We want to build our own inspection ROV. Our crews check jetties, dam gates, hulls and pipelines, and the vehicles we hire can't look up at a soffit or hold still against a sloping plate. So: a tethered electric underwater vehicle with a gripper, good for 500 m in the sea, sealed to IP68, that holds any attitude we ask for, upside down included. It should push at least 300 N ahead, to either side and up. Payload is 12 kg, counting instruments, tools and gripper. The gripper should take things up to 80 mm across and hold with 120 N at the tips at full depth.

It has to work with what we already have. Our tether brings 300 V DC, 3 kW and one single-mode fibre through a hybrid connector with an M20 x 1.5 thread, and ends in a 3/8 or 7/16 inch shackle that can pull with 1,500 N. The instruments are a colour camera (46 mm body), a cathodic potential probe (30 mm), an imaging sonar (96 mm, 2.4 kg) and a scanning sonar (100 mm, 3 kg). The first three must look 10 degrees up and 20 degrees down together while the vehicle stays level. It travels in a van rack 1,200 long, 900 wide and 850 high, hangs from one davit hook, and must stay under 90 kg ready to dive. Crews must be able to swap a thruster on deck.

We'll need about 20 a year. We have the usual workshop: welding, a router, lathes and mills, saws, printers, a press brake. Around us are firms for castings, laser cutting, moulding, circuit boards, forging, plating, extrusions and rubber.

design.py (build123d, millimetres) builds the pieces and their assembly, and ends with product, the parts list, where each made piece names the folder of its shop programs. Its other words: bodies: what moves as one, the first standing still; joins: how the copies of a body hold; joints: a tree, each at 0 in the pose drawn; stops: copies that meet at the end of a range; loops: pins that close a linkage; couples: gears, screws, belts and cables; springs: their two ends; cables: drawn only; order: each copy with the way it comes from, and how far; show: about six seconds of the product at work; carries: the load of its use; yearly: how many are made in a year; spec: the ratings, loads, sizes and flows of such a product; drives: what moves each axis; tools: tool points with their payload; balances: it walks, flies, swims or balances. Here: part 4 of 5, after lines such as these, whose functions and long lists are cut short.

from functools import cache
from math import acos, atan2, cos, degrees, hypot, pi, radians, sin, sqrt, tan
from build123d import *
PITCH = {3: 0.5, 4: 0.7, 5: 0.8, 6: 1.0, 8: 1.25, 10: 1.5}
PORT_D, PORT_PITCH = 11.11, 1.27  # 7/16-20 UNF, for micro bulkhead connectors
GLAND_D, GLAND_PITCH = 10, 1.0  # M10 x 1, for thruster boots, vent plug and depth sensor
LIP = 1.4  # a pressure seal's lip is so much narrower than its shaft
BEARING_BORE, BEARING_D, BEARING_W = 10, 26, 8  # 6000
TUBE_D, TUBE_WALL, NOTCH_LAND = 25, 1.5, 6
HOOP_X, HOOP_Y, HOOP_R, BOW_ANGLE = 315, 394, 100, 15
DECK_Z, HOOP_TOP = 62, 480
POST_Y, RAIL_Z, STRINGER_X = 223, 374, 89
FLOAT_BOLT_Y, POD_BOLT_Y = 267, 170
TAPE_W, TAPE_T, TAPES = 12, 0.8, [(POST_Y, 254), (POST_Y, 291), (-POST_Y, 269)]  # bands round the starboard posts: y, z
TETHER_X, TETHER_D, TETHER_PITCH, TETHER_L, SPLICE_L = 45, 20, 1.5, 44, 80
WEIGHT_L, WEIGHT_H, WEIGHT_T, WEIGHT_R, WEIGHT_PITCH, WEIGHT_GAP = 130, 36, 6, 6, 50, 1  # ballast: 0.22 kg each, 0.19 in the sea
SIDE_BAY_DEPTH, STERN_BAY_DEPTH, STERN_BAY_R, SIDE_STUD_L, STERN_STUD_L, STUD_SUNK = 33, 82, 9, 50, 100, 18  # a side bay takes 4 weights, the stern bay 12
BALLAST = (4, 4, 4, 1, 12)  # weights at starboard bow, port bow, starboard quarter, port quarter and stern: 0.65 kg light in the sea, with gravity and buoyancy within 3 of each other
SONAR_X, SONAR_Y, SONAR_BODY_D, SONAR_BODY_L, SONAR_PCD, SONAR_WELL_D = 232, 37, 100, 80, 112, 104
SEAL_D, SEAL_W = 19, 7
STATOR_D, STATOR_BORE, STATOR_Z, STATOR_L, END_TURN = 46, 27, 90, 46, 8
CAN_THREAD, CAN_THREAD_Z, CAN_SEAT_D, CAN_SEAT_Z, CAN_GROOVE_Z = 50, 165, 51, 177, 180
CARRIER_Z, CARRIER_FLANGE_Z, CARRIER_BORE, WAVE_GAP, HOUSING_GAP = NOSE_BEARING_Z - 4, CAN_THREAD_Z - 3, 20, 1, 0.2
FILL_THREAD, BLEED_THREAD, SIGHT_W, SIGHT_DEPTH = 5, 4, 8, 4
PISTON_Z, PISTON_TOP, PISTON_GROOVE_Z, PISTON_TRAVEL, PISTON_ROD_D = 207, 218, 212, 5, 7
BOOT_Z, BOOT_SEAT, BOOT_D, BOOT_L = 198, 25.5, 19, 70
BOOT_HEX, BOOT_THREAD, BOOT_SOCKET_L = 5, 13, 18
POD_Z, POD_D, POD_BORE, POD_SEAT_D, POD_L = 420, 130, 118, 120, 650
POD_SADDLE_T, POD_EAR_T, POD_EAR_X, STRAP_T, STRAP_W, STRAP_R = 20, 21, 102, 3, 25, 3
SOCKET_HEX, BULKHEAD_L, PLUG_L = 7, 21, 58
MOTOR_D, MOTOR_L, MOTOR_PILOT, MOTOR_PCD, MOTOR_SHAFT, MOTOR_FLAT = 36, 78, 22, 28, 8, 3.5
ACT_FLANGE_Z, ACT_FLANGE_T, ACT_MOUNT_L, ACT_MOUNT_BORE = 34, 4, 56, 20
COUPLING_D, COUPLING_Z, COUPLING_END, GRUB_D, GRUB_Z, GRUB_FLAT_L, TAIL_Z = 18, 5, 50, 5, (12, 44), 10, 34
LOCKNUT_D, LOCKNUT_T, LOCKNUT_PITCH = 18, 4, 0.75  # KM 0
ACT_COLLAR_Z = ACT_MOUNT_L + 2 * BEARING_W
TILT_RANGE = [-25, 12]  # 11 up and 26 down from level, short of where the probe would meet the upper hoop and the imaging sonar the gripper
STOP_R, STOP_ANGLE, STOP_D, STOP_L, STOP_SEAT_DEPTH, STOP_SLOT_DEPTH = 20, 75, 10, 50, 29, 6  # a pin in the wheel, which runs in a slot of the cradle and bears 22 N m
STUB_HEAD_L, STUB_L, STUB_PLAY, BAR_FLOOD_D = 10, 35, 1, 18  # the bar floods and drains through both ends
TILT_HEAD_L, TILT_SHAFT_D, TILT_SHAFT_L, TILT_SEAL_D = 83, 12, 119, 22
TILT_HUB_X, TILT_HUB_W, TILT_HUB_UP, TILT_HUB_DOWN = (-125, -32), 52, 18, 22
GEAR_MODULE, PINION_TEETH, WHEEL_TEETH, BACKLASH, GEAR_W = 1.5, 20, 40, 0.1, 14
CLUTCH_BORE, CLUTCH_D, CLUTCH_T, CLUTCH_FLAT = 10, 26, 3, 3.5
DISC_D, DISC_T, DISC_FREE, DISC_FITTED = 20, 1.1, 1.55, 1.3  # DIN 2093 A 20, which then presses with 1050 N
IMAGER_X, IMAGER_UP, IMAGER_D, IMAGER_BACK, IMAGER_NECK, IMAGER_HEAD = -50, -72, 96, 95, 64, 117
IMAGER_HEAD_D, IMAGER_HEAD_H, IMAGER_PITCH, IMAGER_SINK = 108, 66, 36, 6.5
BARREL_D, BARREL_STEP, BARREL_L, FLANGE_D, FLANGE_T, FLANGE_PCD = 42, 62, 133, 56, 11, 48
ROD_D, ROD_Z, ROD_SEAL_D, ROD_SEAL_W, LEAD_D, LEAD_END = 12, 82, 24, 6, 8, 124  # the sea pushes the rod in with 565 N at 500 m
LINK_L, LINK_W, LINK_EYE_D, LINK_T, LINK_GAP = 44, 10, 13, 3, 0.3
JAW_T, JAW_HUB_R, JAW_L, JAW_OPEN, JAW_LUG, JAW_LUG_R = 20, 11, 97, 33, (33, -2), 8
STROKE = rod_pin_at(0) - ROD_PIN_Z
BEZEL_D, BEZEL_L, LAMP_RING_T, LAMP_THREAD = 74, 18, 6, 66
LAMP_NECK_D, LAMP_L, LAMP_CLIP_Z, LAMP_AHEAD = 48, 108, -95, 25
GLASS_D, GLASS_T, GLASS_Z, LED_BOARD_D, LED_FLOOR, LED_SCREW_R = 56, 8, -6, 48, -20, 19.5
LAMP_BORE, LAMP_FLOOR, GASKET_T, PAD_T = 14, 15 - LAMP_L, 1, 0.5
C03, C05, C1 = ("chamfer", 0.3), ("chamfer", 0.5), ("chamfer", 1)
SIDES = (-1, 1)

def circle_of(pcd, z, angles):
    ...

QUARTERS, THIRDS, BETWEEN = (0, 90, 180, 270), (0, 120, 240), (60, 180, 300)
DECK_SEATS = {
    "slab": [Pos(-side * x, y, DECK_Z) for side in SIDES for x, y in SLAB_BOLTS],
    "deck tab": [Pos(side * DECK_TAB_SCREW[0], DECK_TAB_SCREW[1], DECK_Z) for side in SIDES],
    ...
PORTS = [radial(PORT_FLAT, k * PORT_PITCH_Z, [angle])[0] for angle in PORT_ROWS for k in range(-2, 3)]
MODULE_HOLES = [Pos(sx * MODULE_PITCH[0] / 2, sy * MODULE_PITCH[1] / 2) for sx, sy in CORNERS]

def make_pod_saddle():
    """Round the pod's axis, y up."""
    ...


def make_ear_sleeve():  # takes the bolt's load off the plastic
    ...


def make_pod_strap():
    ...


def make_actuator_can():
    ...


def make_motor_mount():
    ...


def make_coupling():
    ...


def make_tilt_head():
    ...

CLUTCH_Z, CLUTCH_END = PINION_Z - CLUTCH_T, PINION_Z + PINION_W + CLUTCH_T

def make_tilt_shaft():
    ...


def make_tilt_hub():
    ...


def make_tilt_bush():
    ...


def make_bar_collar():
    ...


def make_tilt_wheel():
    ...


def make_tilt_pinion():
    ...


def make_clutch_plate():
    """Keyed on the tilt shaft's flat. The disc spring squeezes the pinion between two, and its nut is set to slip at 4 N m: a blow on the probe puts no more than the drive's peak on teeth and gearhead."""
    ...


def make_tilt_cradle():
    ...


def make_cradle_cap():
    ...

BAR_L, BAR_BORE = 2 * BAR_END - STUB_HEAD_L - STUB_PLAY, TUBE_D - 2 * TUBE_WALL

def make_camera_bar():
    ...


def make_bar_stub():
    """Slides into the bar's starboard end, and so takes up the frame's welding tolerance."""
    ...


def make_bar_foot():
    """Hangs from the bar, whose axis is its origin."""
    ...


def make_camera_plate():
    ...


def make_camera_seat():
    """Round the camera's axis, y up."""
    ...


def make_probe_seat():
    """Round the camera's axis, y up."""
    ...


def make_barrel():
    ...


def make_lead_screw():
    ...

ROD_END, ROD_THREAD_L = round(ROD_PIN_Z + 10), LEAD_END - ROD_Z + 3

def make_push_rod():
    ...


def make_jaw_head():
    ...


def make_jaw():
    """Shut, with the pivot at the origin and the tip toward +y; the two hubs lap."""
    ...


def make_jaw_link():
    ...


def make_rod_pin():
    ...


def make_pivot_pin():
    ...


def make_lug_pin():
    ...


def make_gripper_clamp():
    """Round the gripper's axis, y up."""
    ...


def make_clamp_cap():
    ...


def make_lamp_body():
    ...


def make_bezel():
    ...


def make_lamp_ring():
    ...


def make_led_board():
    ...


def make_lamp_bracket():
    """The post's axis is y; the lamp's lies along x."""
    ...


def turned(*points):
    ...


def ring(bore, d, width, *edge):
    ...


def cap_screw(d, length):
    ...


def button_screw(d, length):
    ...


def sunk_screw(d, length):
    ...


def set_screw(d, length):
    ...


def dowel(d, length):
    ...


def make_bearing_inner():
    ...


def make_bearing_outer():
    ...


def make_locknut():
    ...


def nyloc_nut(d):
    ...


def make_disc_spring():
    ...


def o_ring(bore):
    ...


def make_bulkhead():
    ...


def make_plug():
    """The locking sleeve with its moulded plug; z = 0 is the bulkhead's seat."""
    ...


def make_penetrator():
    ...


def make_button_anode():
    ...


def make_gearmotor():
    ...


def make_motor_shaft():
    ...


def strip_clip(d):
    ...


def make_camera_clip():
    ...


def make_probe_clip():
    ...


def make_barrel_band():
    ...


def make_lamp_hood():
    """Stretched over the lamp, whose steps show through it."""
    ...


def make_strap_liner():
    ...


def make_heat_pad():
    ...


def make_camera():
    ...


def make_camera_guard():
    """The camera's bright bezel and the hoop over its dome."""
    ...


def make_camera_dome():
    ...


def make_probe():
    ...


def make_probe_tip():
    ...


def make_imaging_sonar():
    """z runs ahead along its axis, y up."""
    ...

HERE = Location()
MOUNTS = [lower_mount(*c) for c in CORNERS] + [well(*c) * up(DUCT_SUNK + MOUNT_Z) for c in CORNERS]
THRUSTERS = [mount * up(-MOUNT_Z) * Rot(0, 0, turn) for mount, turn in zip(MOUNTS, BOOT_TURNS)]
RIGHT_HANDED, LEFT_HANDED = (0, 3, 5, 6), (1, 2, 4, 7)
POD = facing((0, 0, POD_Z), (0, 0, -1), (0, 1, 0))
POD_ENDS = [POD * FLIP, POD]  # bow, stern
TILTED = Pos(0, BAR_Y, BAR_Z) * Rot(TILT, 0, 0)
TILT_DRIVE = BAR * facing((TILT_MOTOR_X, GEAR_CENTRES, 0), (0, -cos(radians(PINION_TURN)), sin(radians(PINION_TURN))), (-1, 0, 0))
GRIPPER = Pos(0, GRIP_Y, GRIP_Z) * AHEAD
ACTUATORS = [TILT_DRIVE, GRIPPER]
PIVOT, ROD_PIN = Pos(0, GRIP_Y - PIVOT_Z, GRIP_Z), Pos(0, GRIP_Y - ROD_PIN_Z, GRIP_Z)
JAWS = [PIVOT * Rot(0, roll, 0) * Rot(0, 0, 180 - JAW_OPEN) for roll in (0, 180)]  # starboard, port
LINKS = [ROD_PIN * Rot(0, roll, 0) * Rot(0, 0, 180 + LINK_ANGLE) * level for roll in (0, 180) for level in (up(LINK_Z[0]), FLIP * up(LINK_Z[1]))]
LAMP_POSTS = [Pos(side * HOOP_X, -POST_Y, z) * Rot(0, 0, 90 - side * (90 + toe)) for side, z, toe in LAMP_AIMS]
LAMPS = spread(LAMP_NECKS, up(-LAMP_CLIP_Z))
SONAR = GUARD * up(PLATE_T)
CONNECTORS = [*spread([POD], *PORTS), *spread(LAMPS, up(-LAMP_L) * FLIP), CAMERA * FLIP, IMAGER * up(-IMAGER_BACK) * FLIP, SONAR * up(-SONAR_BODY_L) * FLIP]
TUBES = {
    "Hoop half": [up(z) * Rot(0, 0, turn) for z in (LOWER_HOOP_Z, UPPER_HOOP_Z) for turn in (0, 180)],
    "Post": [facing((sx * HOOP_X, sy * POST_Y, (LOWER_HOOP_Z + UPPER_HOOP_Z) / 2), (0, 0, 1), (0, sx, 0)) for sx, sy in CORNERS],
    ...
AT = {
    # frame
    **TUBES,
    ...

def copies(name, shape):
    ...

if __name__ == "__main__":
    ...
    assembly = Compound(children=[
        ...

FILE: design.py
        *copies("Module screw", button_screw(3, 8)),  # Module screw
        *copies("Pod saddle", make_pod_saddle()),  # Pod saddle
        *copies("Pod strap", make_pod_strap()),  # Pod strap
        *copies("Strap liner", make_strap_liner()),  # Strap liner
        *copies("Ear sleeve", make_ear_sleeve()),  # Ear sleeve
        *copies("Strap bolt", cap_screw(8, 35)),  # Strap bolt
        *copies("Key screw", button_screw(5, 8)),  # Key screw
        *copies("Bulkhead", make_bulkhead()),  # Bulkhead
        *copies("Plug", make_plug()),  # Plug
        *copies("Fibre bulkhead", make_bulkhead()),  # Fibre bulkhead
        *copies("Fibre plug", make_plug()),  # Fibre plug
        *copies("Actuator can", make_actuator_can()),  # Actuator can
        *copies("Motor mount", make_motor_mount()),  # Motor mount
        *copies("Coupling", make_coupling()),  # Coupling
        *copies("Locknut", make_locknut()),  # Locknut
        *copies("Coupling screw", set_screw(GRUB_D, 5)),  # Coupling screw
        *copies("Motor screw", cap_screw(3, 30)),  # Motor screw
        *copies("Actuator screw", sunk_screw(4, 10)),  # Actuator screw
        *copies("Penetrator", make_penetrator()),  # Penetrator
        *copies("Tilt motor", make_gearmotor()),  # Tilt motor
        *copies("Tilt motor shaft", make_motor_shaft()),  # Tilt motor shaft
        *copies("Grip motor", make_gearmotor()),  # Grip motor
        *copies("Grip motor shaft", make_motor_shaft()),  # Grip motor shaft
        *copies("Tilt head", make_tilt_head()),  # Tilt head
        *copies("Tilt shaft", make_tilt_shaft()),  # Tilt shaft
        *copies("Tilt seal", ring(TILT_SHAFT_D - LIP, TILT_SEAL_D, SEAL_W, C05)),  # Tilt seal
        *copies("Tilt hub", make_tilt_hub()),  # Tilt hub
        *copies("Tilt bush", make_tilt_bush()),  # Tilt bush
        *copies("Tilt wheel", make_tilt_wheel()),  # Tilt wheel
        *copies("Stop pin", dowel(STOP_D, STOP_L)),  # Stop pin
        *copies("Wheel washer", ring(5.3, 10, 1)),  # Wheel washer
        *copies("Wheel screw", button_screw(5, 45)),  # Wheel screw
        *copies("Tilt pinion", make_tilt_pinion()),  # Tilt pinion
        *copies("Clutch plate", make_clutch_plate()),  # Clutch plate
        *copies("Clutch spring", make_disc_spring()),  # Clutch spring
        *copies("Clutch nut", nyloc_nut(CLUTCH_BORE)),  # Clutch nut
        *copies("Tilt cradle", make_tilt_cradle()),  # Tilt cradle
        *copies("Cradle cap", make_cradle_cap()),  # Cradle cap
        *copies("Cradle screw", cap_screw(5, 25)),  # Cradle screw
        *copies("Camera bar", make_camera_bar()),  # Camera bar
        *copies("Bar plug", ring(BAR_FLOOD_D, BAR_BORE, 12, C05)),  # Bar plug
        *copies("Bar stub", make_bar_stub()),  # Bar stub
        *copies("Bar collar", make_bar_collar()),  # Bar collar
        *copies("Collar screw", set_screw(6, 8)),  # Collar screw
        *copies("Bar foot", make_bar_foot()),  # Bar foot
        *copies("Lug screw", button_screw(5, 10)),  # Lug screw
        *copies("Camera plate", make_camera_plate()),  # Camera plate
        *copies("Plate screw", button_screw(5, 16)),  # Plate screw
        *copies("Camera seat", make_camera_seat()),  # Camera seat
        *copies("Probe seat", make_probe_seat()),  # Probe seat
        *copies("Seat screw", button_screw(4, 16)),  # Seat screw
        *copies("Camera clip", make_camera_clip()),  # Camera clip
        *copies("Probe clip", make_probe_clip()),  # Probe clip
        *copies("Camera", make_camera()),  # Camera
        *copies("Camera guard", make_camera_guard()),  # Camera guard
        *copies("Camera dome", make_camera_dome()),  # Camera dome
        *copies("Probe", make_probe()),  # Probe
        *copies("Probe tip", make_probe_tip()),  # Probe tip
        *copies("Imaging sonar", make_imaging_sonar()),  # Imaging sonar
        *copies("Imager screw", cap_screw(6, 45)),  # Imager screw
        *copies("Barrel", make_barrel()),  # Barrel
        *copies("Barrel band", make_barrel_band()),  # Barrel band
        *copies("Gripper anode", make_button_anode()),  # Gripper anode
        *copies("Gripper anode screw", cap_screw(4, 16)),  # Gripper anode screw
        *copies("Lead screw", make_lead_screw()),  # Lead screw
        *copies("Thrust bearing inner", make_bearing_inner()),  # Thrust bearing inner
        *copies("Thrust bearing outer", make_bearing_outer()),  # Thrust bearing outer
        *copies("Push rod", make_push_rod()),  # Push rod
        *copies("Rod seal", ring(ROD_D - LIP, ROD_SEAL_D, ROD_SEAL_W, C05)),  # Rod seal
        *copies("Jaw head", make_jaw_head()),  # Jaw head
        *copies("Flange screw", cap_screw(3, 16)),  # Flange screw
        *copies("Jaw", make_jaw()),  # Jaw
        *copies("Jaw link", make_jaw_link()),  # Jaw link
        *copies("Pivot pin", make_pivot_pin()),  # Pivot pin
        *copies("Rod pin", make_rod_pin()),  # Rod pin
        *copies("Lug pin", make_lug_pin()),  # Lug pin
        *copies("Pin washer", ring(4.3, 12, 1)),  # Pin washer
        *copies("Pin screw", cap_screw(4, 8)),  # Pin screw
        *copies("Gripper clamp", make_gripper_clamp()),  # Gripper clamp
        *copies("Clamp cap", make_clamp_cap()),  # Clamp cap
        *copies("Clamp foot screw", cap_screw(6, 30)),  # Clamp foot screw
        *copies("Clamp screw", cap_screw(4, 20)),  # Clamp screw
        *copies("Lamp body", make_lamp_body()),  # Lamp body
        *copies("Bezel", make_bezel()),  # Bezel
        *copies("Lamp ring", make_lamp_ring()),  # Lamp ring
        *copies("Lamp glass", turned((0, 0), (GLASS_D, 0, C05), (GLASS_D, GLASS_T, C05), (0, GLASS_T))),  # Lamp glass
        *copies("Lamp gasket", ring(LED_BOARD_D + 2, GLASS_D, GASKET_T)),  # Lamp gasket
        *copies("Lamp O-ring", o_ring(56)),  # Lamp O-ring
        *copies("Heat pad", make_heat_pad()),  # Heat pad
        *copies("LED board", make_led_board()),  # LED board
        *copies("LED screw", button_screw(3, 8)),  # LED screw
        *copies("Lamp hood", make_lamp_hood()),  # Lamp hood
        *copies("Tape band", ring(TUBE_D, TUBE_D + 2 * TAPE_T, TAPE_W)),  # Tape band
        *copies("Lamp bracket", make_lamp_bracket()),  # Lamp bracket
        *copies("Post clip", strip_clip(TUBE_D)),  # Post clip
        *copies("Lamp clip", strip_clip(LAMP_NECK_D)),  # Lamp clip
    ])

# ---------------------------------------------------------------- pieces

STEEL, PAINTED_STEEL = ("stainless steel 316", "stainless steel"), ("stainless steel 316", "#3a3b3e paint")
BLACK_ALLOY, GREY_ALLOY, PALE_ALLOY = [("aluminium 6061-T6", f"{colour} anodised aluminium") for colour in ("#1b1b1d", "#3c3f46", "#b4b7ba")]
SHEET_ALLOY, POLYETHYLENE = ("aluminium 5052-H32", "aluminium"), ("HDPE", "black plastic")
RED_NYLON, BLACK_NYLON = ("PA12", "#dc2620 plastic"), ("PA12", "#1d1d20 plastic")
BLACK_ACETAL, WHITE_ACETAL = ("acetal (POM)", "#1d1d20 plastic"), ("acetal (POM)", "white plastic")
BLACK_SHEET, PLATED_BRONZE, SPRING_STEEL = ("aluminium 5052-H32", "#1b1b1d anodised aluminium"), ("phosphor bronze", "nickel"), ("stainless steel 304", "stainless steel")
BRONZE = ("phosphor bronze", "bronze")
FOAM = ("foam", "#f6d90e paint")
GREEN_BOARD, WHITE_BOARD = ("FR4", "green plastic"), ("FR4", "white plastic")
# Of a thruster's 750 W, 500 reach the propeller, which gives 175 N; the copper takes 180, iron, seal and oil 50, and the driver 5. At 2.5 A it needs 217 V of back-EMF and 72 V for the winding
THRUSTER_MOTOR = "frameless brushless motor 46 x 62, oil-cooled, 300 V 750 W input, 1.4 N m at 3400 rpm, with Hall sensors"
THRUST_BEARING = "angular contact ball bearing 7000 A, 10 x 26 x 8, matched back to back, 7 kN static axial load"
TILT_MOTOR = "geared DC motor 36 mm, 24 V 0.6 A, 360:1, 2.6 N m at 8 rpm, with encoder"
GRIP_MOTOR = "geared DC motor 36 mm, 24 V 2.4 A, 19:1, 1.5 N m at 235 rpm, with encoder"
CAMERA_UNIT, PROBE_UNIT = "subsea colour camera, 110 degree lens behind a dome, 24 V 3 W, 1000 m", "cathodic potential probe, 1000 m"
SONAR_UNIT = "scanning sonar head with stepper motor, 24 V 10 W, serial"


def made(folder, stuff, **more):
    return {"folder": folder, "material": stuff[0], "finish": stuff[1], **more}


def standard(name):
    return {"bought": name, "material": "stainless steel 316", "finish": "stainless steel"}


def unit(name, finish, grams, **more):
    return {"bought": name, "finish": finish, "grams": grams, **more}


def point(place, x=0, y=0, z=0):
    return [round(v, 4) for v in (place * Pos(x, y, z)).position]


def way(place, x=0, y=0, z=1):
    return [round(v, 6) for v in (place * Pos(x, y, z)).position - place.position]


def thread(male, d, pitch, z0, z1, place=HERE):
    return {"male": male, "d": d, "pitch": pitch, "from": point(place, z=z0), "to": point(place, z=z1)}


BULKHEAD_THREADS, PLUG_THREADS = [thread(True, PORT_D, PORT_PITCH, 0, -13), thread(True, 15.5, 1.5, BULKHEAD_L, SOCKET_HEX)], [thread(False, 15.5, 1.5, SOCKET_HEX + 1, BULKHEAD_L)]
LOCKNUT_THREAD = thread(True, BEARING_BORE, LOCKNUT_PITCH, COUPLING_END, ACT_MOUNT_L)
MOTOR_THREADS = [thread(False, 3, PITCH[3], 0, -7, place) for place in circle_of(MOTOR_PCD, 0, BETWEEN)]
MODULE_THREADS = [thread(False, 3, PITCH[3], 0, -8, place) for place in MODULE_HOLES]
SONAR_THREADS = [thread(False, PORT_D, PORT_PITCH, -SONAR_BODY_L, 14 - SONAR_BODY_L), *[thread(False, 4, PITCH[4], 0, 10, place) for place in circle_of(SONAR_PCD, 0, BETWEEN)]]

IMAGER_THREADS = [thread(False, PORT_D, PORT_PITCH, -IMAGER_BACK, 14 - IMAGER_BACK),
                  *[thread(False, 6, PITCH[6], 0, -12, Pos(0, -IMAGER_UP - TILT_HUB_DOWN, side * IMAGER_PITCH / 2) * Rot(-90, 0, 0)) for side in SIDES]]

PIECES = {
    "Hoop half": made("hoop_half", STEEL),
    "Post": made("post", STEEL),
    "Side rail": made("side_rail", STEEL),
    "Stern bar": made("stern_bar", STEEL),
    "Stringer": made("stringer", STEEL),
    "Cross tube": made("cross_tube", STEEL),
    "Vent pin": standard("ISO2338 4x8"),
    "Boss": made("boss", STEEL),
    "Side tab": made("side_tab", STEEL),
    "Deck tab": made("deck_tab", STEEL),
    "Stem tab": made("stem_tab", STEEL),
    "Bar lug": made("bar_lug", STEEL),
    "Lifting eye": made("lifting_eye", STEEL),
    "Anchor plate": made("anchor_plate", STEEL),
    "Corner gusset": made("corner_gusset", STEEL),
    "Thruster bracket": made("thruster_bracket", STEEL),
    "Tether connector": unit("hybrid tether receptacle, 600 V 15 A and one fibre, M20 x 1.5, with potted Y splice, 100 bar", "stainless steel", 220, threads=[thread(True, TETHER_D, TETHER_PITCH, 0, -TETHER_L)]),
    "Tether nut": standard("ISO4035 M20x1.5"),
    "Top float": made("top_float", FOAM),
    "Bottom float": made("bottom_float", FOAM),
    "Insert": made("insert", STEEL),
    "Gripper block": made("gripper_block", BLACK_ALLOY),
    "Deck sleeve": made("deck_sleeve", BLACK_ALLOY),
    "Bow plate": made("bow_plate", BLACK_SHEET),
    "Backing disc": made("backing_disc", BLACK_SHEET),
    "Backing screw": standard("ISO7380 M6x16"),
    "Float sleeve": made("float_sleeve", STEEL),
    "Float bolt": standard("ISO4762 M8x100"),
    "Trim plate": made("trim_plate", PAINTED_STEEL),
    "Trim blank": made("trim_blank", BLACK_ACETAL),
    "Trim screw": standard("ISO10642 M6x25"),
    "Ballast weight": made("ballast_weight", STEEL),
    "Side stud": standard(f"ROD M6x{SIDE_STUD_L}"),
    "Stern stud": standard(f"ROD M6x{STERN_STUD_L}"),
    "Ballast nut": standard("ISO7040 M6"),
    "Runner": made("runner", POLYETHYLENE),
    "Runner screw": standard("ISO10642 M6x25"),
    "Tab shim": unit("peelable shim washer 6.4 x 18, 0 to 4 thick, polyester", "white plastic", 0.6, material="PET"),
    "Tab washer": unit("heavy washer DIN 7349 M6, A4", "stainless steel", 4.6),
    "Tab screw": standard("ISO7380 M6x20"),
    "Bumper": made("bumper", BLACK_ACETAL),
    "Bumper washer": standard("ISO7089 M6"),
    "Bumper screw": standard("ISO7380 M6x20"),
    "Slab spacer": made("slab_spacer", BLACK_ACETAL),
    "Trim slab": made("trim_slab", FOAM),
    "Port slab": made("port_slab", FOAM),
    "Slab washer": unit("washer ISO 7093 M6, A4", "stainless steel", 3),
    "Slab bolt": standard("ISO4762 M6x90"),
    "Anode": unit("zinc block anode 0.4 kg", "zinc", 380, material="zinc"),
    "Anode screw": standard("ISO4762 M6x30"),
    "Deck plug": unit("nylon blanking screw M6 x 10", "white plastic", 1, material="PA6", threads=[thread(True, 6, 1, 0, -10)]),
    "Deck washer": unit("washer ISO 7093 M6, A4", "stainless steel", 3),
    "Deck bolt": standard("ISO4762 M6x20"),
    "Cover": made("cover", BLACK_SHEET),
    "Beacon socket": made("beacon_socket", BLACK_ALLOY),
    "Thumb screw": unit("thumb screw M6 x 20, A4", "stainless steel", 14, threads=[thread(True, 6, 1, 10, -10)]),
    "Fitting screw": standard("ISO7380 M6x20"),
    "Sonar flange": made("sonar_flange", STEEL),
    "Guard ring": made("guard_ring", STEEL),
    "Guard hoop": made("guard_hoop", STEEL),
    "Guard leg": made("guard_leg", STEEL),
    "Sonar housing": unit(SONAR_UNIT, "#2f7fb5 paint", 2300, threads=SONAR_THREADS),
    "Sonar boot": unit(SONAR_UNIT, "#202022 plastic", 500),
    "Sonar transducer": unit(SONAR_UNIT, "black plastic", 200),
    "Sonar screw": standard("ISO10642 M4x12"),
    "Motor can": made("motor_can", BLACK_ALLOY, threads=[thread(False, CAN_THREAD, 1, CAN_SEAT_Z, CARRIER_FLANGE_Z)]),
    "Bearing carrier": made("bearing_carrier", BLACK_ALLOY),
    "Wave washer": unit("wave spring washer for bearing 6000, 21 x 25.6, 40 N", "steel", 0.4, material="spring steel", flexible=True),
    "Circlip": unit("retaining clip DIN 472 26 x 1.2", "steel", 1.3, material="spring steel", flexible=True),
    "Shaft washer": unit("washer ISO 7093 M5, A4", "stainless steel", 1.2),
    "Shaft screw": standard("ISO7380 M5x12"),
    "Oil screw": unit("sealing screw M4 x 5 with an O-ring under its head, A4", "blackened steel", 1, threads=[thread(True, 4, PITCH[4], 0, -5)]),
    "Fill valve": unit("oil fill nipple M5 with ball check, O-ring and sealing cap, A4", "blackened steel", 3, threads=[thread(True, FILL_THREAD, PITCH[FILL_THREAD], 0, -5)]),
    "Driver housing": made("driver_housing", BLACK_ALLOY, threads=[thread(True, CAN_THREAD, 1, CAN_THREAD_Z, CAN_SEAT_Z - 2.5)]),
    "Nose": made("nose", BLACK_ALLOY),
    "Nose ring": made("nose_ring", WHITE_ACETAL),
    "Nose screw": standard("ISO4762 M3x30"),
    "Piston": made("piston", BLACK_ACETAL),
    "Piston O-ring": {"bought": "ORING 28x2", "material": "rubber NBR"},
    "Piston spring": made("piston_spring", SPRING_STEEL),
    "Piston washer": unit("washer ISO 7093 M4, A4", "stainless steel", 0.8),
    "Piston screw": standard("ISO7380 M4x10"),
    "Can O-ring": {"bought": "ORING 47x2", "material": "rubber NBR"},
    "Spigot O-ring": {"bought": "ORING 38x2", "material": "rubber NBR"},
    "Stator": unit(THRUSTER_MOTOR, "copper", 360),
    "Rotor": unit(THRUSTER_MOTOR, "steel", 130),
    "Thruster shaft": made("thruster_shaft", STEEL),
    "Bearing inner": {"bought": "BEARING 6000"},
    "Bearing outer": {"bought": "BEARING 6000"},
    "Shaft seal": unit("rotary shaft seal 10 x 19 x 7, 5 bar", "black rubber", 3, material="rubber NBR"),
    "Right propeller": made("right_propeller", RED_NYLON),
    "Left propeller": made("left_propeller", RED_NYLON),
    "Drive pin": standard("ISO2338 3x20"),
    "Propeller washer": standard("ISO7089 M5"),
    "Propeller screw": standard("ISO7380 M5x16"),
    "Duct": made("duct", BLACK_ACETAL),
    "Spoke sleeve": made("spoke_sleeve", STEEL),
    "Duct spoke": standard("ISO10642 M4x45"),
    "Driver board": made("driver_board", GREEN_BOARD),
    "Driver spacer": unit("nylon spacer 5 x 3.2 x 6", "white plastic", 0.1, material="PA6"),
    "Driver screw": standard("ISO4762 M3x12"),
    "Phase plug": unit("in-line plug and socket, 3 poles, 600 V 5 A, keyed and latching", "black plastic", 2, material="PA6"),
    "Boot socket": unit("wet-mate bulkhead, 5 poles, 600 V 5 A, M10 x 1, with face O-ring, pigtail and keyed plug", "blackened steel", 18,  # its shell carries the lead's screen to the housing
                        threads=[thread(True, GLAND_D, GLAND_PITCH, 0, -5), thread(True, BOOT_THREAD, 1, BOOT_SOCKET_L, BOOT_HEX)]),
    "Boot": unit("wet-mate plug, 5 poles, 600 V 5 A, with locking sleeve and moulded boot", "black rubber", 25, threads=[thread(False, BOOT_THREAD, 1, BOOT_HEX + 0.5, BOOT_SOCKET_L)]),
    "Thruster saddle": made("thruster_saddle", BLACK_ACETAL),
    "Saddle washer": standard("ISO7089 M5"),
    "Saddle screw": standard("ISO7380 M5x20"),
    "Bracket screw": standard("ISO7380 M5x16"),
    "Thruster clip": unit("hose clip 50-70 x 9, A4", "stainless steel", 10, flexible=True),
    "Well clip": unit("hose clip 50-70 x 9, A4", "stainless steel", 10, flexible=True),
    "Pedestal": made("pedestal", BLACK_ALLOY),
    "Pedestal screw": standard("ISO4762 M6x20"),
    "Pod hub": made("pod_hub", PALE_ALLOY),
    "Pod tube": made("pod_tube", PALE_ALLOY),
    "Pod cap": made("pod_cap", PALE_ALLOY),
    "Pod O-ring": {"bought": "ORING 116x2", "material": "rubber NBR"},
    "Pod screw": standard("ISO10642 M5x12"),
    "Vent plug": unit("vacuum vent plug M10 x 1, with O-ring", "stainless steel", 15, threads=[thread(True, GLAND_D, GLAND_PITCH, 0, -12)]),
    "Depth sensor": unit("pressure sensor 100 bar, 3.3 V I2C, M10 x 1, with O-ring, pigtail and keyed plug", "stainless steel", 30, threads=[thread(True, GLAND_D, GLAND_PITCH, 0, -18)]),
    "Tray": made("tray", SHEET_ALLOY),
    "Tray screw": standard("ISO4762 M4x10"),
    "Earth washer": unit("serrated lock washer DIN 6798 A M4, A4", "stainless steel", 0.2),
    "Earth screw": standard("ISO4762 M4x8"),
    "Leak probe": unit("leak probe, self-adhesive, 3.3 V", "black plastic", 0.4),
    "Standoff": standard("STANDOFF M3x10"),
    "Control board": made("control_board", GREEN_BOARD),
    "Power board": made("power_board", GREEN_BOARD),
    "Board screw": standard("ISO4762 M3x6"),
    "Multiplexer": unit("fibre multiplexer module for video, Ethernet and serial, 24 V 5 W", "aluminium", 90, threads=MODULE_THREADS),
    "Converter": unit("DC-DC converter module 300 V to 24 V 300 W, half brick", "black plastic", 110, threads=MODULE_THREADS),
    "Module screw": standard("ISO7380 M3x8"),
    "Pod saddle": made("pod_saddle", BLACK_ACETAL),
    "Pod strap": made("pod_strap", PAINTED_STEEL),
    "Strap liner": unit("ribbed clamp liner 25 x 3, solid EPDM of 50 Shore A", "black rubber", 16, material="rubber EPDM"),
    "Ear sleeve": made("ear_sleeve", STEEL),
    "Strap bolt": standard("ISO4762 M8x35"),
    "Key screw": standard("ISO7380 M5x8"),
    "Bulkhead": unit("micro bulkhead connector, 600 V 10 A, 7/16-20 UNF, with face O-ring", "stainless steel", 35, threads=BULKHEAD_THREADS),  # pole counts differ by port
    "Plug": unit("micro in-line connector, 600 V 10 A, keyed, with locking sleeve", "#d8231c plastic", 20, threads=PLUG_THREADS),
    "Fibre bulkhead": unit("optical bulkhead connector, one single-mode fibre, 100 bar, 7/16-20 UNF, with face O-ring and LC pigtail", "stainless steel", 35, threads=BULKHEAD_THREADS),
    "Fibre plug": unit("optical in-line connector, one single-mode fibre, 100 bar, keyed, with locking sleeve", "#d8231c plastic", 20, threads=PLUG_THREADS),
    "Actuator can": made("actuator_can", BLACK_ALLOY),
    "Motor mount": made("motor_mount", BLACK_ALLOY),
    "Coupling": made("coupling", STEEL),
    "Locknut": unit("bearing locknut KM 0, M10 x 0.75", "steel", 4, threads=[thread(False, BEARING_BORE, LOCKNUT_PITCH, 0, LOCKNUT_T)]),
    "Coupling screw": standard("ISO4026 M5x5"),
    "Motor screw": standard("ISO4762 M3x30"),
    "Actuator screw": standard("ISO10642 M4x10"),
    "Penetrator": unit("potted cable penetrator M10 x 1, with O-ring, pigtail and keyed plug", "stainless steel", 12, threads=[thread(True, GLAND_D, GLAND_PITCH, 0, -6)]),
    "Tilt motor": unit(TILT_MOTOR, "steel", 400, threads=MOTOR_THREADS),
    "Tilt motor shaft": unit(TILT_MOTOR, "steel", 12),
    "Grip motor": unit(GRIP_MOTOR, "steel", 370, threads=MOTOR_THREADS),
    "Grip motor shaft": unit(GRIP_MOTOR, "steel", 12),
    "Tilt head": made("tilt_head", BLACK_ALLOY),
    "Tilt shaft": made("tilt_shaft", STEEL, threads=[LOCKNUT_THREAD, thread(True, CLUTCH_BORE, PITCH[CLUTCH_BORE], TILT_SHAFT_L, CLUTCH_END - 1)]),
    "Tilt seal": unit("rotary pressure seal 12 x 22 x 7, 100 bar at slow speed", "black rubber", 4, material="rubber NBR"),
    "Tilt hub": made("tilt_hub", BLACK_ALLOY),
    "Tilt bush": made("tilt_bush", WHITE_ACETAL),
    "Tilt wheel": made("tilt_wheel", BLACK_ACETAL),
    "Stop pin": standard(f"ISO2338 {STOP_D}x{STOP_L}"),
    "Wheel washer": standard("ISO7089 M5"),
    "Wheel screw": standard("ISO7380 M5x45"),
    "Tilt pinion": made("tilt_pinion", BRONZE),
    "Clutch plate": made("clutch_plate", STEEL),
    "Clutch spring": unit(f"disc spring DIN 2093 A {DISC_D}, {DISC_FREE} high when free, A4", "stainless steel", 2),
    "Clutch nut": standard("ISO7040 M10"),
    "Tilt cradle": made("tilt_cradle", BLACK_ALLOY),
    "Cradle cap": made("cradle_cap", BLACK_ALLOY),
    "Cradle screw": standard("ISO4762 M5x25"),
    "Camera bar": made("camera_bar", STEEL),
    "Bar plug": unit("ribbed open bush for tube 25 x 1.5", "black plastic", 3, material="LDPE"),
    "Bar stub": made("bar_stub", STEEL),
    "Bar collar": made("bar_collar", BLACK_ALLOY),
    "Collar screw": standard("ISO4026 M6x8"),
    "Bar foot": made("bar_foot", STEEL),
    "Lug screw": standard("ISO7380 M5x10"),
    "Camera plate": made("camera_plate", PALE_ALLOY),
    "Plate screw": standard("ISO7380 M5x16"),
    "Camera seat": made("camera_seat", BLACK_ACETAL),
    "Probe seat": made("probe_seat", BLACK_NYLON),
    "Seat screw": standard("ISO7380 M4x16"),
    "Camera clip": unit("hose clip 60-80 x 9, A4", "stainless steel", 11, flexible=True),
    "Probe clip": unit("hose clip 50-70 x 9, A4", "stainless steel", 10, flexible=True),
    "Camera": unit(CAMERA_UNIT, "black plastic", 220, threads=[thread(False, PORT_D, PORT_PITCH, 0, 14)]),
    "Camera guard": unit(CAMERA_UNIT, "chrome", 90),
    "Camera dome": unit(CAMERA_UNIT, "clear", 10),
    "Probe": unit(PROBE_UNIT, "stainless steel", 380),
    "Probe tip": unit(PROBE_UNIT, "black plastic", 10),
    "Imaging sonar": unit("multibeam imaging sonar 900 kHz, 24 V 20 W, Ethernet", "#1c1c1e plastic", 2400, threads=IMAGER_THREADS),
    "Imager screw": standard("ISO4762 M6x45"),
    "Barrel": made("barrel", BLACK_ALLOY),
    "Barrel band": unit("T-bolt clip 47-51 x 10, A4, rubber covered", "black rubber", 25),
    "Gripper anode": unit("zinc button anode 20 x 14", "zinc", 28, material="zinc"),
    "Gripper anode screw": standard("ISO4762 M4x16"),
    "Lead screw": made("lead_screw", STEEL, threads=[thread(True, LEAD_D, PITCH[LEAD_D], LEAD_END, ACT_COLLAR_Z + 7), LOCKNUT_THREAD]),
    "Thrust bearing inner": unit(THRUST_BEARING, "steel", 5),
    "Thrust bearing outer": unit(THRUST_BEARING, "steel", 14),
    "Push rod": made("push_rod", PLATED_BRONZE, threads=[thread(False, LEAD_D, PITCH[LEAD_D], ROD_Z, ROD_Z + ROD_THREAD_L)]),
    "Rod seal": unit("rod seal 12 x 24 x 6, 100 bar, lips outward", "black rubber", 2, material="rubber NBR"),
    "Jaw head": made("jaw_head", BLACK_ALLOY),
    "Flange screw": standard("ISO4762 M3x16"),
    "Jaw": made("jaw", GREY_ALLOY),
    "Jaw link": made("jaw_link", PLATED_BRONZE),
    "Pivot pin": made("pivot_pin", STEEL),
    "Rod pin": made("rod_pin", STEEL),
    "Lug pin": made("lug_pin", STEEL),
    "Pin washer": unit("washer ISO 7093 M4, A4", "stainless steel", 0.8),
    "Pin screw": standard("ISO4762 M4x8"),
    "Gripper clamp": made("gripper_clamp", BLACK_ALLOY),
    "Clamp cap": made("clamp_cap", BLACK_ALLOY),
    "Clamp foot screw": standard("ISO4762 M6x30"),
    "Clamp screw": standard("ISO4762 M4x20"),
    "Lamp body": made("lamp_body", BLACK_ALLOY, threads=[thread(True, LAMP_THREAD, 1, GLASS_Z - 0.5, 3 - BEZEL_L - LAMP_RING_T)]),
    "Bezel": made("bezel", BLACK_ALLOY, threads=[thread(False, LAMP_THREAD, 1, -BEZEL_L, GLASS_Z - 3)]),
    "Lamp ring": made("lamp_ring", STEEL),
    "Lamp glass": unit("toughened glass disc 56 x 8", "clear", 49, material="glass"),
    "Lamp gasket": unit("flat gasket 50 x 56 x 1", "black rubber", 0.8, material="rubber NBR"),  # aramid fibre bound in NBR, as it bears 25 MPa at depth
    "Lamp O-ring": {"bought": "ORING 56x2", "material": "rubber NBR"},
    "Heat pad": unit("self-adhesive thermal pad 48 x 0.5, insulating, 3 W/m K", "grey rubber", 2, material="silicone"),
    "LED board": made("led_board", WHITE_BOARD),
    "LED screw": standard("ISO7380 M3x8"),
    "Lamp hood": unit("neoprene sleeve 5 mm", "#2c2c31 rubber", 30, material="rubber CR"),
    "Tape band": unit("self-amalgamating tape 12 wide", "black rubber", 1, material="rubber EPDM"),
    "Lamp bracket": made("lamp_bracket", STEEL),
    "Post clip": unit("hose clip 25-40 x 9, A4", "stainless steel", 7, flexible=True),
    "Lamp clip": unit("hose clip 40-60 x 9, A4", "stainless steel", 9, flexible=True),
    "Anode tab": made("anode_tab", STEEL),
    "Anchor lug": made("anchor_lug", STEEL),
}

# ---------------------------------------------------------------- bodies, joins and joints


def every(*names):
    return [f"{name}-{k + 1}" for name in names for k in range(len(AT[name]))]


def share(name, k, of):
    """The copies of a piece that belong to number k of so many like units."""
    each = len(AT[name]) // of
    return every(name)[k * each:(k + 1) * each]


def of_unit(k, *names):
    return [f"{name}-{k + 1}" for name in names]


def place_of(copy):
    name, _, number = copy.rpartition("-")
    return AT[name][int(number) - 1]


def propeller_of(k):
    return f"Right propeller-{RIGHT_HANDED.index(k) + 1}" if k in RIGHT_HANDED else f"Left propeller-{LEFT_HANDED.index(k) + 1}"


def clips_of(k):
    return every("Thruster clip", "Well clip")[2 * k:2 * k + 2]


def bearings_of(k, ring_name):
    """Units 0 to 7 are the thrusters, 8 the tilt and 9 the gripper."""
    return every(f"Bearing {ring_name}", f"Thrust bearing {ring_name}")[2 * k:2 * k + 2]


BODIES = {
    "frame": ["Bottom float-1"],
    **{f"propeller {k + 1}": [f"Thruster shaft-{k + 1}", f"Rotor-{k + 1}", propeller_of(k), *of_unit(k, "Drive pin", "Propeller washer", "Propeller screw", "Shaft washer", "Shaft screw"), *bearings_of(k, "inner")] for k in range(8)},
    **{f"piston {k + 1}": of_unit(k, "Piston", "Piston O-ring", "Piston washer", "Piston screw") for k in range(8)},
    "camera": [*every("Tilt hub", "Tilt wheel", "Stop pin", "Wheel washer", "Wheel screw", "Tilt bush", "Camera plate", "Plate screw", "Camera seat", "Seat screw", "Probe seat", "Camera clip", "Probe clip", "Camera",
                      "Camera guard", "Camera dome", "Probe", "Probe tip", "Imaging sonar", "Imager screw"),
               "Bulkhead-24", "Plug-24", "Bulkhead-25", "Plug-25"],
    "pinion": [*every("Tilt shaft", "Tilt pinion", "Clutch plate", "Clutch spring", "Clutch nut", "Tilt motor shaft"), "Coupling-1", "Locknut-1", *share("Coupling screw", 0, 2), *bearings_of(8, "inner")],
    "lead screw": ["Lead screw-1", "Grip motor shaft-1", "Coupling-2", "Locknut-2", *share("Coupling screw", 1, 2), *bearings_of(9, "inner")],
    "rod": ["Push rod-1", "Rod pin-1", *share("Pin washer", 1, 4), *share("Pin screw", 1, 4)],
    **{f"{side} jaw": [f"Jaw-{k + 1}", f"Lug pin-{k + 1}", *share("Pin washer", 2 + k, 4), *share("Pin screw", 2 + k, 4)] for k, side in enumerate(("starboard", "port"))},
    **{f"link {k + 1}": [f"Jaw link-{k + 1}"] for k in range(4)},
    "transducer": ["Sonar transducer-1"],
}

DECK_INSERTS = len(sum(DECK_SEATS.values(), []))
WELDS = [  # TIG
    ("Hoop half-1", "Hoop half-2"), ("Hoop half-3", "Hoop half-4"),
    *[(f"Post-{k + 1}", f"Hoop half-{k // 2 + level}") for k in range(4) for level in (1, 3)],
    *[(f"Side rail-{k % 2 + 1}", f"Post-{k + 1}") for k in range(4)],
    ("Stern bar-1", "Post-3"), ("Stern bar-1", "Post-4"),
    *[(f"Stringer-{k}", hoop) for k in (1, 2) for hoop in ("Hoop half-3", "Hoop half-4")],
    *[(f"Cross tube-{k}", other) for k in (1, 2) for other in (f"Stringer-{k}", "Hoop half-3")],
    *[(f"Boss-{k + 1}", f"Stringer-{k % 2 + 1}") for k in range(8)],
    *[(plate, f"Stringer-{k}") for k in (1, 2) for plate in ("Lifting eye-1", "Anchor plate-1")],
    *[("Lifting eye-1", f"Cross tube-{k}") for k in (1, 2)],
    *[(f"Corner gusset-{k + 1}", other) for k in range(4) for other in (f"Hoop half-{k // 2 + 3}", f"Thruster bracket-{k + 1}")],
    *[(f"Side tab-{k + 1}", f"Hoop half-{k // 4 + 1}") for k in range(6)],
    *[(tab, "Hoop half-2") for tab in every("Anode tab")], ("Anchor lug-1", "Anchor plate-1"),
    *zip(every("Vent pin"), every(*TUBES)),
    *[(tab, "Hoop half-1") for tab in every("Deck tab", "Stem tab")],
    *[(f"Bar lug-{k}", f"Post-{k}") for k in (1, 2)],
    ("Bar foot-1", "Bar stub-1"), ("Bar foot-2", "Camera bar-1"),
    ("Guard hoop-1", "Guard ring-1"), *[(leg, other) for leg in every("Guard leg") for other in ("Guard ring-1", "Guard hoop-1")],
]
JOINS = [  # every screw that goes into metal has medium thread locker as well
    *[[a, b, "weld"] for a, b in WELDS],
    *[[insert, "Bottom float-1" if k < DECK_INSERTS else "Top float-1", "glue"] for k, insert in enumerate(every("Insert"))],
    *[[bonded, "Bottom float-1", "glue"] for bonded in every("Gripper block", "Deck sleeve")],
    *[[f"Stator-{k}", f"Motor can-{k}", "glue"] for k in range(1, 9)],
    *[[f"Rotor-{k}", f"Thruster shaft-{k}", "glue"] for k in range(1, 9)],
    *[[f"Shaft seal-{k}", f"Motor can-{k}", "press"] for k in range(1, 9)],
    *[[inner, f"Thruster shaft-{k + 1}", "press"] for k in range(8) for inner in bearings_of(k, "inner")],
    *[[bearings_of(k, "outer")[1], f"Bearing carrier-{k + 1}", "press"] for k in range(8)],  # the tail bearing's outer ring floats, against its wave washer
    *[[*of_unit(k, "Drive pin", "Thruster shaft"), "press"] for k in range(8)],
    *[[*of_unit(k, "Strap liner", "Pod strap"), "glue"] for k in range(2)],
    *[["Cradle cap-1", held, "clamp"] for held in ("Camera bar-1", "Tilt head-1")],
    *[[*of_unit(k, "Heat pad", "Lamp body"), "glue"] for k in range(4)],
    ["Leak probe-1", "Tray-1", "glue"], ["Bar plug-1", "Camera bar-1", "press"],
    *[[inner, shaft, "press"] for k, shaft in ((8, "Tilt shaft-1"), (9, "Lead screw-1")) for inner in bearings_of(k, "inner")],
    *[[clip, f"{held}-{k + 1}", "clamp"] for k in range(8) for clip in clips_of(k) for held in ("Motor can", "Thruster saddle")],
    *[[f"Post clip-{k + 1}", held, "clamp"] for k in range(4) for held in (f"Post-{k % 2 + 1}", f"Lamp bracket-{k + 1}")],
    *[[f"Lamp clip-{k}", f"{held}-{k}", "clamp"] for k in range(1, 5) for held in ("Lamp body", "Lamp bracket")],
    *[[clip, held, "clamp"] for clip, other in (("Camera clip-1", "Camera plate-1"), ("Probe clip-1", "Probe-1")) for held in ("Camera-1", other)],
    *[[cap, "Actuator can-2", "clamp"] for cap in every("Clamp cap")],
    *[[standoff, f"Tray-{k + 1}", "press"] for k in range(2) for standoff in share("Standoff", k, 2)],
    *[[f"Lug pin-{k}", f"Jaw-{k}", "press"] for k in (1, 2)],
    ["Barrel band-1", "Barrel-1", "clamp"], ["Tilt bush-1", "Tilt hub-1", "press"], ["Stop pin-1", "Tilt wheel-1", "press"], ["Tilt seal-1", "Tilt head-1", "press"],
    ["Lamp hood-1", "Bezel-3", "press"],  # grips by its own stretch
    *[[tape, "Post-3" if y > 0 else "Post-1", "tie"] for tape, (y, _) in zip(every("Tape band"), TAPES)],
]

GRIP_TURN = round(360 * STROKE / PITCH[LEAD_D]) - 25
JOINTS = [
    *[{"name": f"thruster {k + 1}", "type": "hinge", "on": "frame", "moves": f"propeller {k + 1}", "at": point(place, z=STATOR_Z), "axis": way(place)} for k, place in enumerate(THRUSTERS)],
    {"name": "tilt", "type": "hinge", "on": "frame", "moves": "camera", "at": point(TILTED, TILT_HUB_X[1]), "axis": [1, 0, 0], "range": TILT_RANGE},
    {"name": "tilt motor", "type": "hinge", "on": "frame", "moves": "pinion", "at": point(TILT_DRIVE, z=ACT_COLLAR_Z), "axis": [1, 0, 0]},
    *[{"name": f"compensator {k + 1}", "type": "slide", "on": "frame", "moves": f"piston {k + 1}", "at": point(place, z=PISTON_GROOVE_Z), "axis": way(place),
       "range": [-PISTON_TRAVEL, PISTON_TRAVEL], "holds_by": "load"} for k, place in enumerate(THRUSTERS)],
    {"name": "grip", "type": "hinge", "on": "frame", "moves": "lead screw", "at": point(GRIPPER, z=ACT_COLLAR_Z), "axis": way(GRIPPER, z=-1), "range": [0, GRIP_TURN]},
    {"name": "rod", "type": "slide", "on": "frame", "moves": "rod", "at": point(GRIPPER, z=BARREL_L), "axis": way(GRIPPER), "range": [0, round(STROKE, 1)]},
    *[{"name": f"{side} jaw", "type": "hinge", "on": "frame", "moves": f"{side} jaw", "at": point(PIVOT), "axis": way(place), "range": [0, JAW_OPEN]} for side, place in zip(("starboard", "port"), JAWS)],
    *[{"name": f"link {k + 1}", "type": "hinge", "on": "rod", "moves": f"link {k + 1}", "at": point(place, z=LINK_T / 2), "axis": [0, 0, 1]} for k, place in enumerate(LINKS)],
    {"name": "sonar scan", "type": "hinge", "on": "frame", "moves": "transducer", "at": point(SONAR), "axis": [0, 0, 1]},
]
DRIVES = [
    *[{"joint": f"thruster {k}", "by": [f"Stator-{k}", f"Rotor-{k}"], "rated": 1.4, "peak": 2.1, "speed": 3400 * 6} for k in range(1, 9)],  # the peak, at 3.75 A, lasts up to 3000 rpm
    {"joint": "tilt", "by": ["Tilt motor-1", "Tilt motor shaft-1"], "rated": 5, "peak": 8, "speed": 8 * 6 * PINION_TEETH / WHEEL_TEETH},
    {"joint": "grip", "by": ["Grip motor-1", "Grip motor shaft-1"], "rated": 1.5, "peak": 1.8, "speed": 235 * 6},  # the peak is the bridge's current limit
    {"joint": "sonar scan", "by": ["Sonar housing-1", "Sonar transducer-1"], "rated": 0.1, "peak": 0.15, "speed": 60},
]

# ---------------------------------------------------------------- order of assembly


def first(*names):
    return [{"put": list(names)}]


def put(names, direction, travel):
    """One step for each copy or group."""
    return [{"put": [name], "from": list(direction), "travel": travel} for name in ([names] if isinstance(names, str) else names)]


def driven(names, travel, sign=1):
    """Each copy goes in along its own axis."""
    return [step for name in names for step in put(name, way(place_of(name), z=sign), travel)]


def led(name, *moves):
    return [{"put": [name], "path": [[round(v, 3) for v in move] for move in moves]}]


def wrapped(names):
    return [{"put": [name], "in_place": "opened"} for name in names]


def group(name, *steps):
    return [{"group": name, "steps": sum(steps, [])}]


def bearing(k, n, direction, travel):
    return [{"put": [bearings_of(k, "inner")[n], bearings_of(k, "outer")[n]], "from": direction, "travel": travel}]


ABOVE, BELOW, BOW, STERN = (0, 0, 1), (0, 0, -1), (0, -1, 0), (0, 1, 0)


def thruster_steps(k):
    """On the bench. The phases are plugged together outside the housing's mouth, after the board has gone down past them; the socket's pigtail is plugged in before the nose goes on.
    Oil is pumped in through the fill valve until the bleed hole runs clear and, with its screw shut, on until the piston's washer is flush with the nose."""
    n, nose, tail = k + 1, way(THRUSTERS[k]), way(THRUSTERS[k], z=-1)
    return [
        *group(f"carrier {n}", first(f"Bearing carrier-{n}"), bearing(k, 1, tail, 20), put(f"Circlip-{n}", tail, 10)),
        *group(f"rotor {n}", first(f"Thruster shaft-{n}"), put(f"Rotor-{n}", tail, 130), bearing(k, 0, tail, 70), put(f"@carrier {n}", nose, 20), driven(of_unit(k, "Shaft washer", "Shaft screw"), 20)),
        *group(f"housing {n}", first(f"Driver housing-{n}"), put(f"Can O-ring-{n}", tail, 40)),
        *group(f"piston {n}", first(f"Piston-{n}"), put(f"Piston O-ring-{n}", tail, 15), put(f"Piston spring-{n}", nose, 55)),
        *group(f"nose {n}", first(f"Nose-{n}"), put(of_unit(k, "Nose ring", "Spigot O-ring"), tail, 20), put(f"@piston {n}", tail, 70), driven(of_unit(k, "Piston washer", "Piston screw"), 20)),
        *group(f"thruster {n}", first(f"Motor can-{n}"), put(of_unit(k, "Wave washer", "Stator"), nose, 120), put(f"@rotor {n}", nose, 180), put(f"@housing {n}", nose, 40),
               put([*share("Driver spacer", k, 8), f"Driver board-{n}"], nose, 50), driven(share("Driver screw", k, 8), 55), put(f"Phase plug-{n}", nose, 40), driven([f"Boot socket-{n}"], 12),
               put(f"@nose {n}", nose, 40), driven(share("Nose screw", k, 8), 70), put(f"Shaft seal-{n}", tail, 40), driven(of_unit(k, "Fill valve", "Oil screw"), 10),
               driven([f"Drive pin-{n}"], 20), put([f"Duct-{n}", *share("Spoke sleeve", k, 8)], tail, 60), driven(share("Duct spoke", k, 8), 50),
               put(propeller_of(k), tail, 50), driven(of_unit(k, "Propeller washer", "Propeller screw"), 30)),
    ]


def mounted_thruster(k, *moves):
    return [*led(f"@thruster {k + 1}", *moves), *wrapped(clips_of(k)), *driven([f"Boot-{k + 1}"], 14)]


def saddle_steps(k):
    screws = every("Saddle screw", "Bracket screw")[2 * k:2 * k + 2]
    return [*put(f"Thruster saddle-{k + 1}", way(MOUNTS[k], -1, 0, 0), 20), *driven(share("Saddle washer", k, 8) + screws, 25)]


def actuator_steps(k, name, shaft, motor, head, seal):
    """The gearmotor, its output on two bearings, and the can, whose pigtail is plugged to the motor before it slides on."""
    out, back = way(ACTUATORS[k]), way(ACTUATORS[k], z=-1)
    grubs, screws = share("Coupling screw", k, 2), share("Actuator screw", k, 2)
    return [
        *group(f"{name} output", first(shaft), bearing(8 + k, 1, back, 45), bearing(8 + k, 0, back, 40), put(of_unit(k, "Locknut", "Coupling"), back, 30), driven(grubs[1:], 10)),
        *group(f"{name} can", first(f"Actuator can-{k + 1}"), driven([f"Penetrator-{k + 1}"], 25)),
        *group(f"{name} actuator", first(f"Motor mount-{k + 1}"), put(f"Spigot O-ring-{9 + 2 * k}", back, 30), put(f"Spigot O-ring-{10 + 2 * k}", out, 15),
               [{"put": [f"{motor}-1", f"{motor} shaft-1"], "from": back, "travel": 30}], driven(share("Motor screw", k, 2), 70), put(f"@{name} output", out, 60), driven(grubs[:1], 25),
               put(f"@{name} can", back, 120), driven(screws[:3], 15), put(head, out, 100), driven(screws[3:], 15), put(seal, out, 50)),
    ]


def pod_end_steps(k, board, module, fitting):
    n, out, back = k + 1, way(POD_ENDS[k]), way(POD_ENDS[k], z=-1)
    rings, screws = every("Pod O-ring"), every("Pod screw")
    aside = [*group(f"tray {n}", first(f"Tray-{n}"), put(share("Standoff", k, 2) + [module], BELOW, 40), driven(share("Module screw", k, 2), 15), put(board, ABOVE, 15),
                    driven(share("Board screw", k, 2), 15), driven(share("Leak probe", k, 1), 10)),
             *group(f"cap {n}", first(f"Pod cap-{n}"), put(rings[4 + 2 * k:6 + 2 * k], back, 25), driven([fitting], 25))]
    steps = [*put(rings[2 * k:2 * k + 2], out, 25), *put(f"@tray {n}", out, 20), *driven(share("Tray screw", k, 2), 15), *put(f"Pod tube-{n}", out, 220),
             *driven(screws[3 * k:3 * k + 3], 15), *put(f"@cap {n}", out, 40), *driven(screws[6 + 3 * k:9 + 3 * k], 15)]
    return aside, steps


def lamp_steps(k):
    n, beam, post = k + 1, way(LAMPS[k]), LAMP_POSTS[k]
    hood = wrapped(["Lamp hood-1"]) if k == 2 else []
    return [*group(f"lamp {n}", first(f"Lamp body-{n}"), driven([f"Bulkhead-{20 + k}"], 20), put(of_unit(k, "Heat pad", "LED board"), beam, 20), driven(share("LED screw", k, 4), 25),
                   put([f"Lamp gasket-{n}", f"Lamp glass-{n}", f"Lamp O-ring-{n}", f"Lamp ring-{n}", f"Bezel-{n}"], beam, 25), hood),
            *put(f"Lamp bracket-{n}", way(post, 1, 0, 0), 20), *wrapped([f"Post clip-{n}"]), *put(f"@lamp {n}", way(post, 1, 0, 0), 80), *wrapped([f"Lamp clip-{n}"])]


BOW_ASIDE, BOW_STEPS = pod_end_steps(0, "Control board-1", "Multiplexer-1", "Depth sensor-1")
STERN_ASIDE, STERN_STEPS = pod_end_steps(1, "Power board-1", "Converter-1", "Vent plug-1")
TILT_UP, PORT, STARBOARD = way(TILTED), (1, 0, 0), (-1, 0, 0)
POD_DIP = -3.2  # with the tether connector let down, the pod comes out astern, between stern bar and upper hoop
ORDER = [
    *group("deck", first("Bottom float-1"), put(every("Gripper block", "Deck sleeve"), ABOVE, 50), driven(every("Insert")[:DECK_INSERTS], 25),
           put(every("Bow plate", "Backing disc"), BELOW, 20), driven(every("Backing screw", "Runner", "Runner screw"), 30)),
    *first("@deck"),
    *group("upper frame", first("Hoop half-3"), put(every("Stringer"), STERN, 400), put(every("Cross tube"), STERN, 450), put("Hoop half-4", STERN, 400),
           put(every("Boss", "Lifting eye", "Anchor plate", "Anchor lug", "Corner gusset", "Thruster bracket"), ABOVE, 40)),
    *group("frame", first("Hoop half-1"), put("Hoop half-2", STERN, 20), put(every("Side tab", "Deck tab", "Stem tab", "Anode tab"), BELOW, 20), put(every("Post"), ABOVE, 20), put("Stern bar-1", ABOVE, 180),
           put(every("Side rail"), ABOVE, 120), put(every("Bar lug"), BOW, 20), put("@upper frame", ABOVE, 20), driven(every("Vent pin"), 12, -1), *[saddle_steps(k) for k in range(4, 8)]),
    *driven(every("Pedestal", "Pedestal screw"), 70), *[step for k in range(4) for step in saddle_steps(k)],
    *put(every("Gripper clamp"), ABOVE, 20), *driven(every("Clamp foot screw"), 80),
    *driven(every("Slab spacer", "Trim slab", "Port slab", "Slab washer", "Slab bolt"), 100),
    *put("@frame", ABOVE, 120), *put(every("Tab shim"), BELOW, 40),
    *driven(every("Tab washer", "Tab screw", "Anode", "Anode screw", "Deck plug", "Deck washer", "Deck bolt", "Bumper", "Bumper washer", "Bumper screw"), 45),
    *[step for k in range(8) for step in thruster_steps(k)],
    *[step for k in range(4) for step in mounted_thruster(k, (0, 0, 45), way(THRUSTERS[k], z=420 if k < 2 else -380))],
    *BOW_ASIDE, *STERN_ASIDE,
    *group("pod", first("Pod hub-1"), driven(every("Bulkhead")[:len(PORTS) - 1] + every("Fibre bulkhead", "Earth washer", "Earth screw"), 20), BOW_STEPS, STERN_STEPS),
    *[step for k in range(2) for step in group(f"pod saddle {k + 1}", first(f"Pod saddle-{k + 1}"), put(share("Ear sleeve", k, 2), BELOW, 25))],
    *[step for k in range(2) for step in group(f"strap {k + 1}", first(f"Pod strap-{k + 1}"), put(f"Strap liner-{k + 1}", ABOVE, 80))],
    *put(["@pod saddle 1", "@pod saddle 2"], BELOW, 75),
    {"put": ["@pod"], "turn": {"at": point(POD, -POD_D / 2, 0, -POD_BOLT_Y - POD_SADDLE_T / 2), "axis": [1, 0, 0], "angle": POD_DIP}, "from": way(Rot(POD_DIP, 0, 0), 0, 1, 0), "travel": 760},
    *put(["@strap 1", "@strap 2"], BELOW, 90), *driven(every("Strap bolt", "Key screw", "Tether connector", "Tether nut"), 50),
    *actuator_steps(1, "gripper", "Lead screw-1", "Grip motor", "Barrel-1", "Rod seal-1"),
    *[step for k in (1, 2) for step in group(f"jaw {k}", first(f"Jaw-{k}"), driven([f"Lug pin-{k}"], 45))],
    *group("gripper", first("@gripper actuator"), put("Barrel band-1", STERN, 190), put(["Push rod-1", "Jaw head-1"], BOW, 60), driven(every("Flange screw"), 20), put("@jaw 1", (-1, 0, 0), 40), put("@jaw 2", (1, 0, 0), 40),
           put(["Pivot pin-1", "Rod pin-1"], ABOVE, 55), driven([f"Jaw link-{k}" for k in (1, 3, 2, 4)], 12), driven(every("Pin washer", "Pin screw"), 12),
           driven(every("Gripper anode", "Gripper anode screw"), 20)),
    *led("@gripper", (0, 0, 35), (0, -260, 0)), *put(every("Clamp cap"), ABOVE, 30), *driven(every("Clamp screw"), 30),
    *actuator_steps(0, "tilt", "Tilt shaft-1", "Tilt motor", "Tilt head-1", "Tilt seal-1"),
    *group("tilt drive", first("@tilt actuator"), put(["Clutch plate-1", "Tilt pinion-1", "Clutch plate-2", "Clutch spring-1", "Clutch nut-1"], STARBOARD, 40)),

    *group("bar", first("Camera bar-1"), put("Bar foot-2", BELOW, 15), put("Bar plug-1", PORT, 15)), *group("stub", first("Bar stub-1"), put("Bar foot-1", BELOW, 15)),
    *group("camera plate", first("Camera plate-1"), put("Camera seat-1", TILT_UP, 10), driven(every("Seat screw"), 20)),
    *group("camera head", first("Tilt hub-1"), driven(every("Tilt bush", "Tilt wheel", "Wheel washer", "Wheel screw", "Stop pin"), 50),
           put("Imaging sonar-1", way(TILTED, z=-1), 20), driven(every("Imager screw"), 45), put("@camera plate", TILT_UP, 10), driven(every("Plate screw"), 20),
           [{"put": every("Camera", "Camera guard", "Camera dome"), "from": TILT_UP, "travel": 25}], wrapped(["Camera clip-1"]), put("Probe seat-1", TILT_UP, 15),
           [{"put": every("Probe", "Probe tip"), "from": TILT_UP, "travel": 15}], wrapped(["Probe clip-1"]), driven(["Bulkhead-24", "Bulkhead-25"], 20)),
    *group("tilt unit", first("Tilt cradle-1"), put(["@bar", "@tilt drive", "Cradle cap-1"], BELOW, 30), driven(every("Cradle screw"), 45),
           put(["@camera head", "Bar collar-1", "@stub"], STARBOARD, 340), driven(["Collar screw-1"], 15)),
    *put("@tilt unit", BOW, 300), *driven(every("Lug screw"), 15),
    *group("top float", first("Top float-1"), driven(every("Insert")[DECK_INSERTS:], 25)),
    *put("@top float", ABOVE, 170), *driven(every("Float sleeve", "Float bolt"), 130),
    *[step for k in range(4, 8) for step in mounted_thruster(k, way(THRUSTERS[k], z=-380))],
    *group("sonar", first("Sonar housing-1", "Sonar transducer-1", "Sonar boot-1"), put("Sonar flange-1", BELOW, 90), driven([*every("Sonar screw"), "Bulkhead-26"], 20)),
    *group("guard", first("Guard ring-1"), put(every("Guard hoop", "Guard leg"), ABOVE, 20)),
    *put(["@sonar", "@guard"], ABOVE, 120), *driven(every("Cover", "Beacon socket", "Fitting screw", "Thumb screw"), 25),
    *[step for k in range(4) for step in lamp_steps(k)],
    *driven(every("Plug", "Fibre plug"), 16), *[{"put": [tape], "in_place": "wound"} for tape in every("Tape band")],
    *driven(every("Side stud", "Stern stud"), 55), *driven(every("Ballast weight")[:-BALLAST[-1]], 45),
    *[step for k, weight in enumerate(every("Ballast weight")[-BALLAST[-1]:]) for step in led(weight, (0, STERN_BAY_DEPTH + 5 - k * WEIGHT_T, 0), (0, 0, 90))],
    *driven(every("Ballast nut"), 45), *driven(every("Trim plate", "Trim blank", "Trim screw"), 25),
]

# ---------------------------------------------------------------- cables

BLUE, BLACK, GREY, YELLOW = "#2a78d4 rubber", "black rubber", "#77797c rubber", "#e8c418 rubber"
WIRE, RETURN, EARTH = "#b02a20 plastic", "black plastic", "green plastic"


def lead(d, finish, *corners):
    """A cable through corners, each rounded to five diameters where there is room; a corner may name the body that carries it."""
    bodies = [c[0] if isinstance(c[0], str) else "frame" for c in corners]
    at = [Vector(*(c[1] if isinstance(c[0], str) else c)) for c in corners]
    legs = [b - a for a, b in zip(at, at[1:])]
    needs = [0, *[5 * d * tan(radians(a.get_angle(b)) / 2) for a, b in zip(legs, legs[1:])], 0]
    fits = [min(1, (leg.length - 1) / max(needs[k] + needs[k + 1], 1e-6)) for k, leg in enumerate(legs)]
    through = [(bodies[0], at[0], legs[0])]
    for k in range(1, len(legs)):
        back = max(needs[k] * min(fits[k - 1], fits[k]), 0.3)
        through += [(bodies[k], at[k] - legs[k - 1].normalized() * back, legs[k - 1]), (bodies[k], at[k] + legs[k].normalized() * back, legs[k])]
    through.append((bodies[-1], at[-1], legs[-1]))
    return {"d": d, "finish": finish, "through": [[body, [round(v, 2) for v in p], [round(v, 4) for v in heading.normalized()]] for body, p, heading in through]}


def port(side, row, column):
    """The number of a pod port: row 0 is the lower one, and column 0 the foremost."""
    return (10 if side < 0 else 0) + 5 * row + column


def out_of(place, length, run):
    """The end of a plug or boot, and a straight run beyond it."""
    return [point(place, z=length), point(place, z=length + run)]


def into(place, length, run, body="frame"):
    return [(body, p) for p in reversed(out_of(place, length, run))]


def from_pod(side, row, column):
    return out_of(CONNECTORS[port(side, row, column)], PLUG_L, 35)


def side_leads(s):
    """The thrusters' and lamps' leads on one side: out to the rail, along it and down the posts."""
    k, x, boots = (s + 1) // 2, s * (HOOP_X - 19), AT["Boot"]
    inner = x - s * 9
    return [
        lead(8, BLUE, *from_pod(s, 0, 3), (inner, -20, RAIL_Z + 8), (inner, -205, RAIL_Z + 8), (x, -205, 130), (x - s * 2, -205, DECK_Z + 14), *into(boots[k], BOOT_L, 22)),
        lead(8, BLUE, *from_pod(s, 1, 3), (x, 50, 420), (x, -60, 440), (inner, -110, 330), *into(boots[4 + k], BOOT_L, 40)),
        lead(8, BLUE, *from_pod(s, 0, 4), (inner, 90, RAIL_Z + 8), (inner, 204, RAIL_Z + 8), (inner, 204, 150), (x, POST_Y + 9, DECK_Z + 7), *into(boots[2 + k], BOOT_L, 17)),
        lead(8, BLUE, *from_pod(s, 1, 4), (x, 20, 400), (x, 100, 440), (inner, 130, 335), *into(boots[6 + k], BOOT_L, 40)),
        lead(7, BLACK, *from_pod(s, 0, 2), (x, 60, RAIL_Z - 10), (x, 200, RAIL_Z - 10), (x - s * 2, 200, 96), (x - s * 2, -40, 96), *into(CONNECTORS[20 + k], PLUG_L, 60)),
        lead(7, GREY, *from_pod(s, 1, 2), (x, -60, 420), *into(CONNECTORS[22 + k], PLUG_L, 45)),
    ]
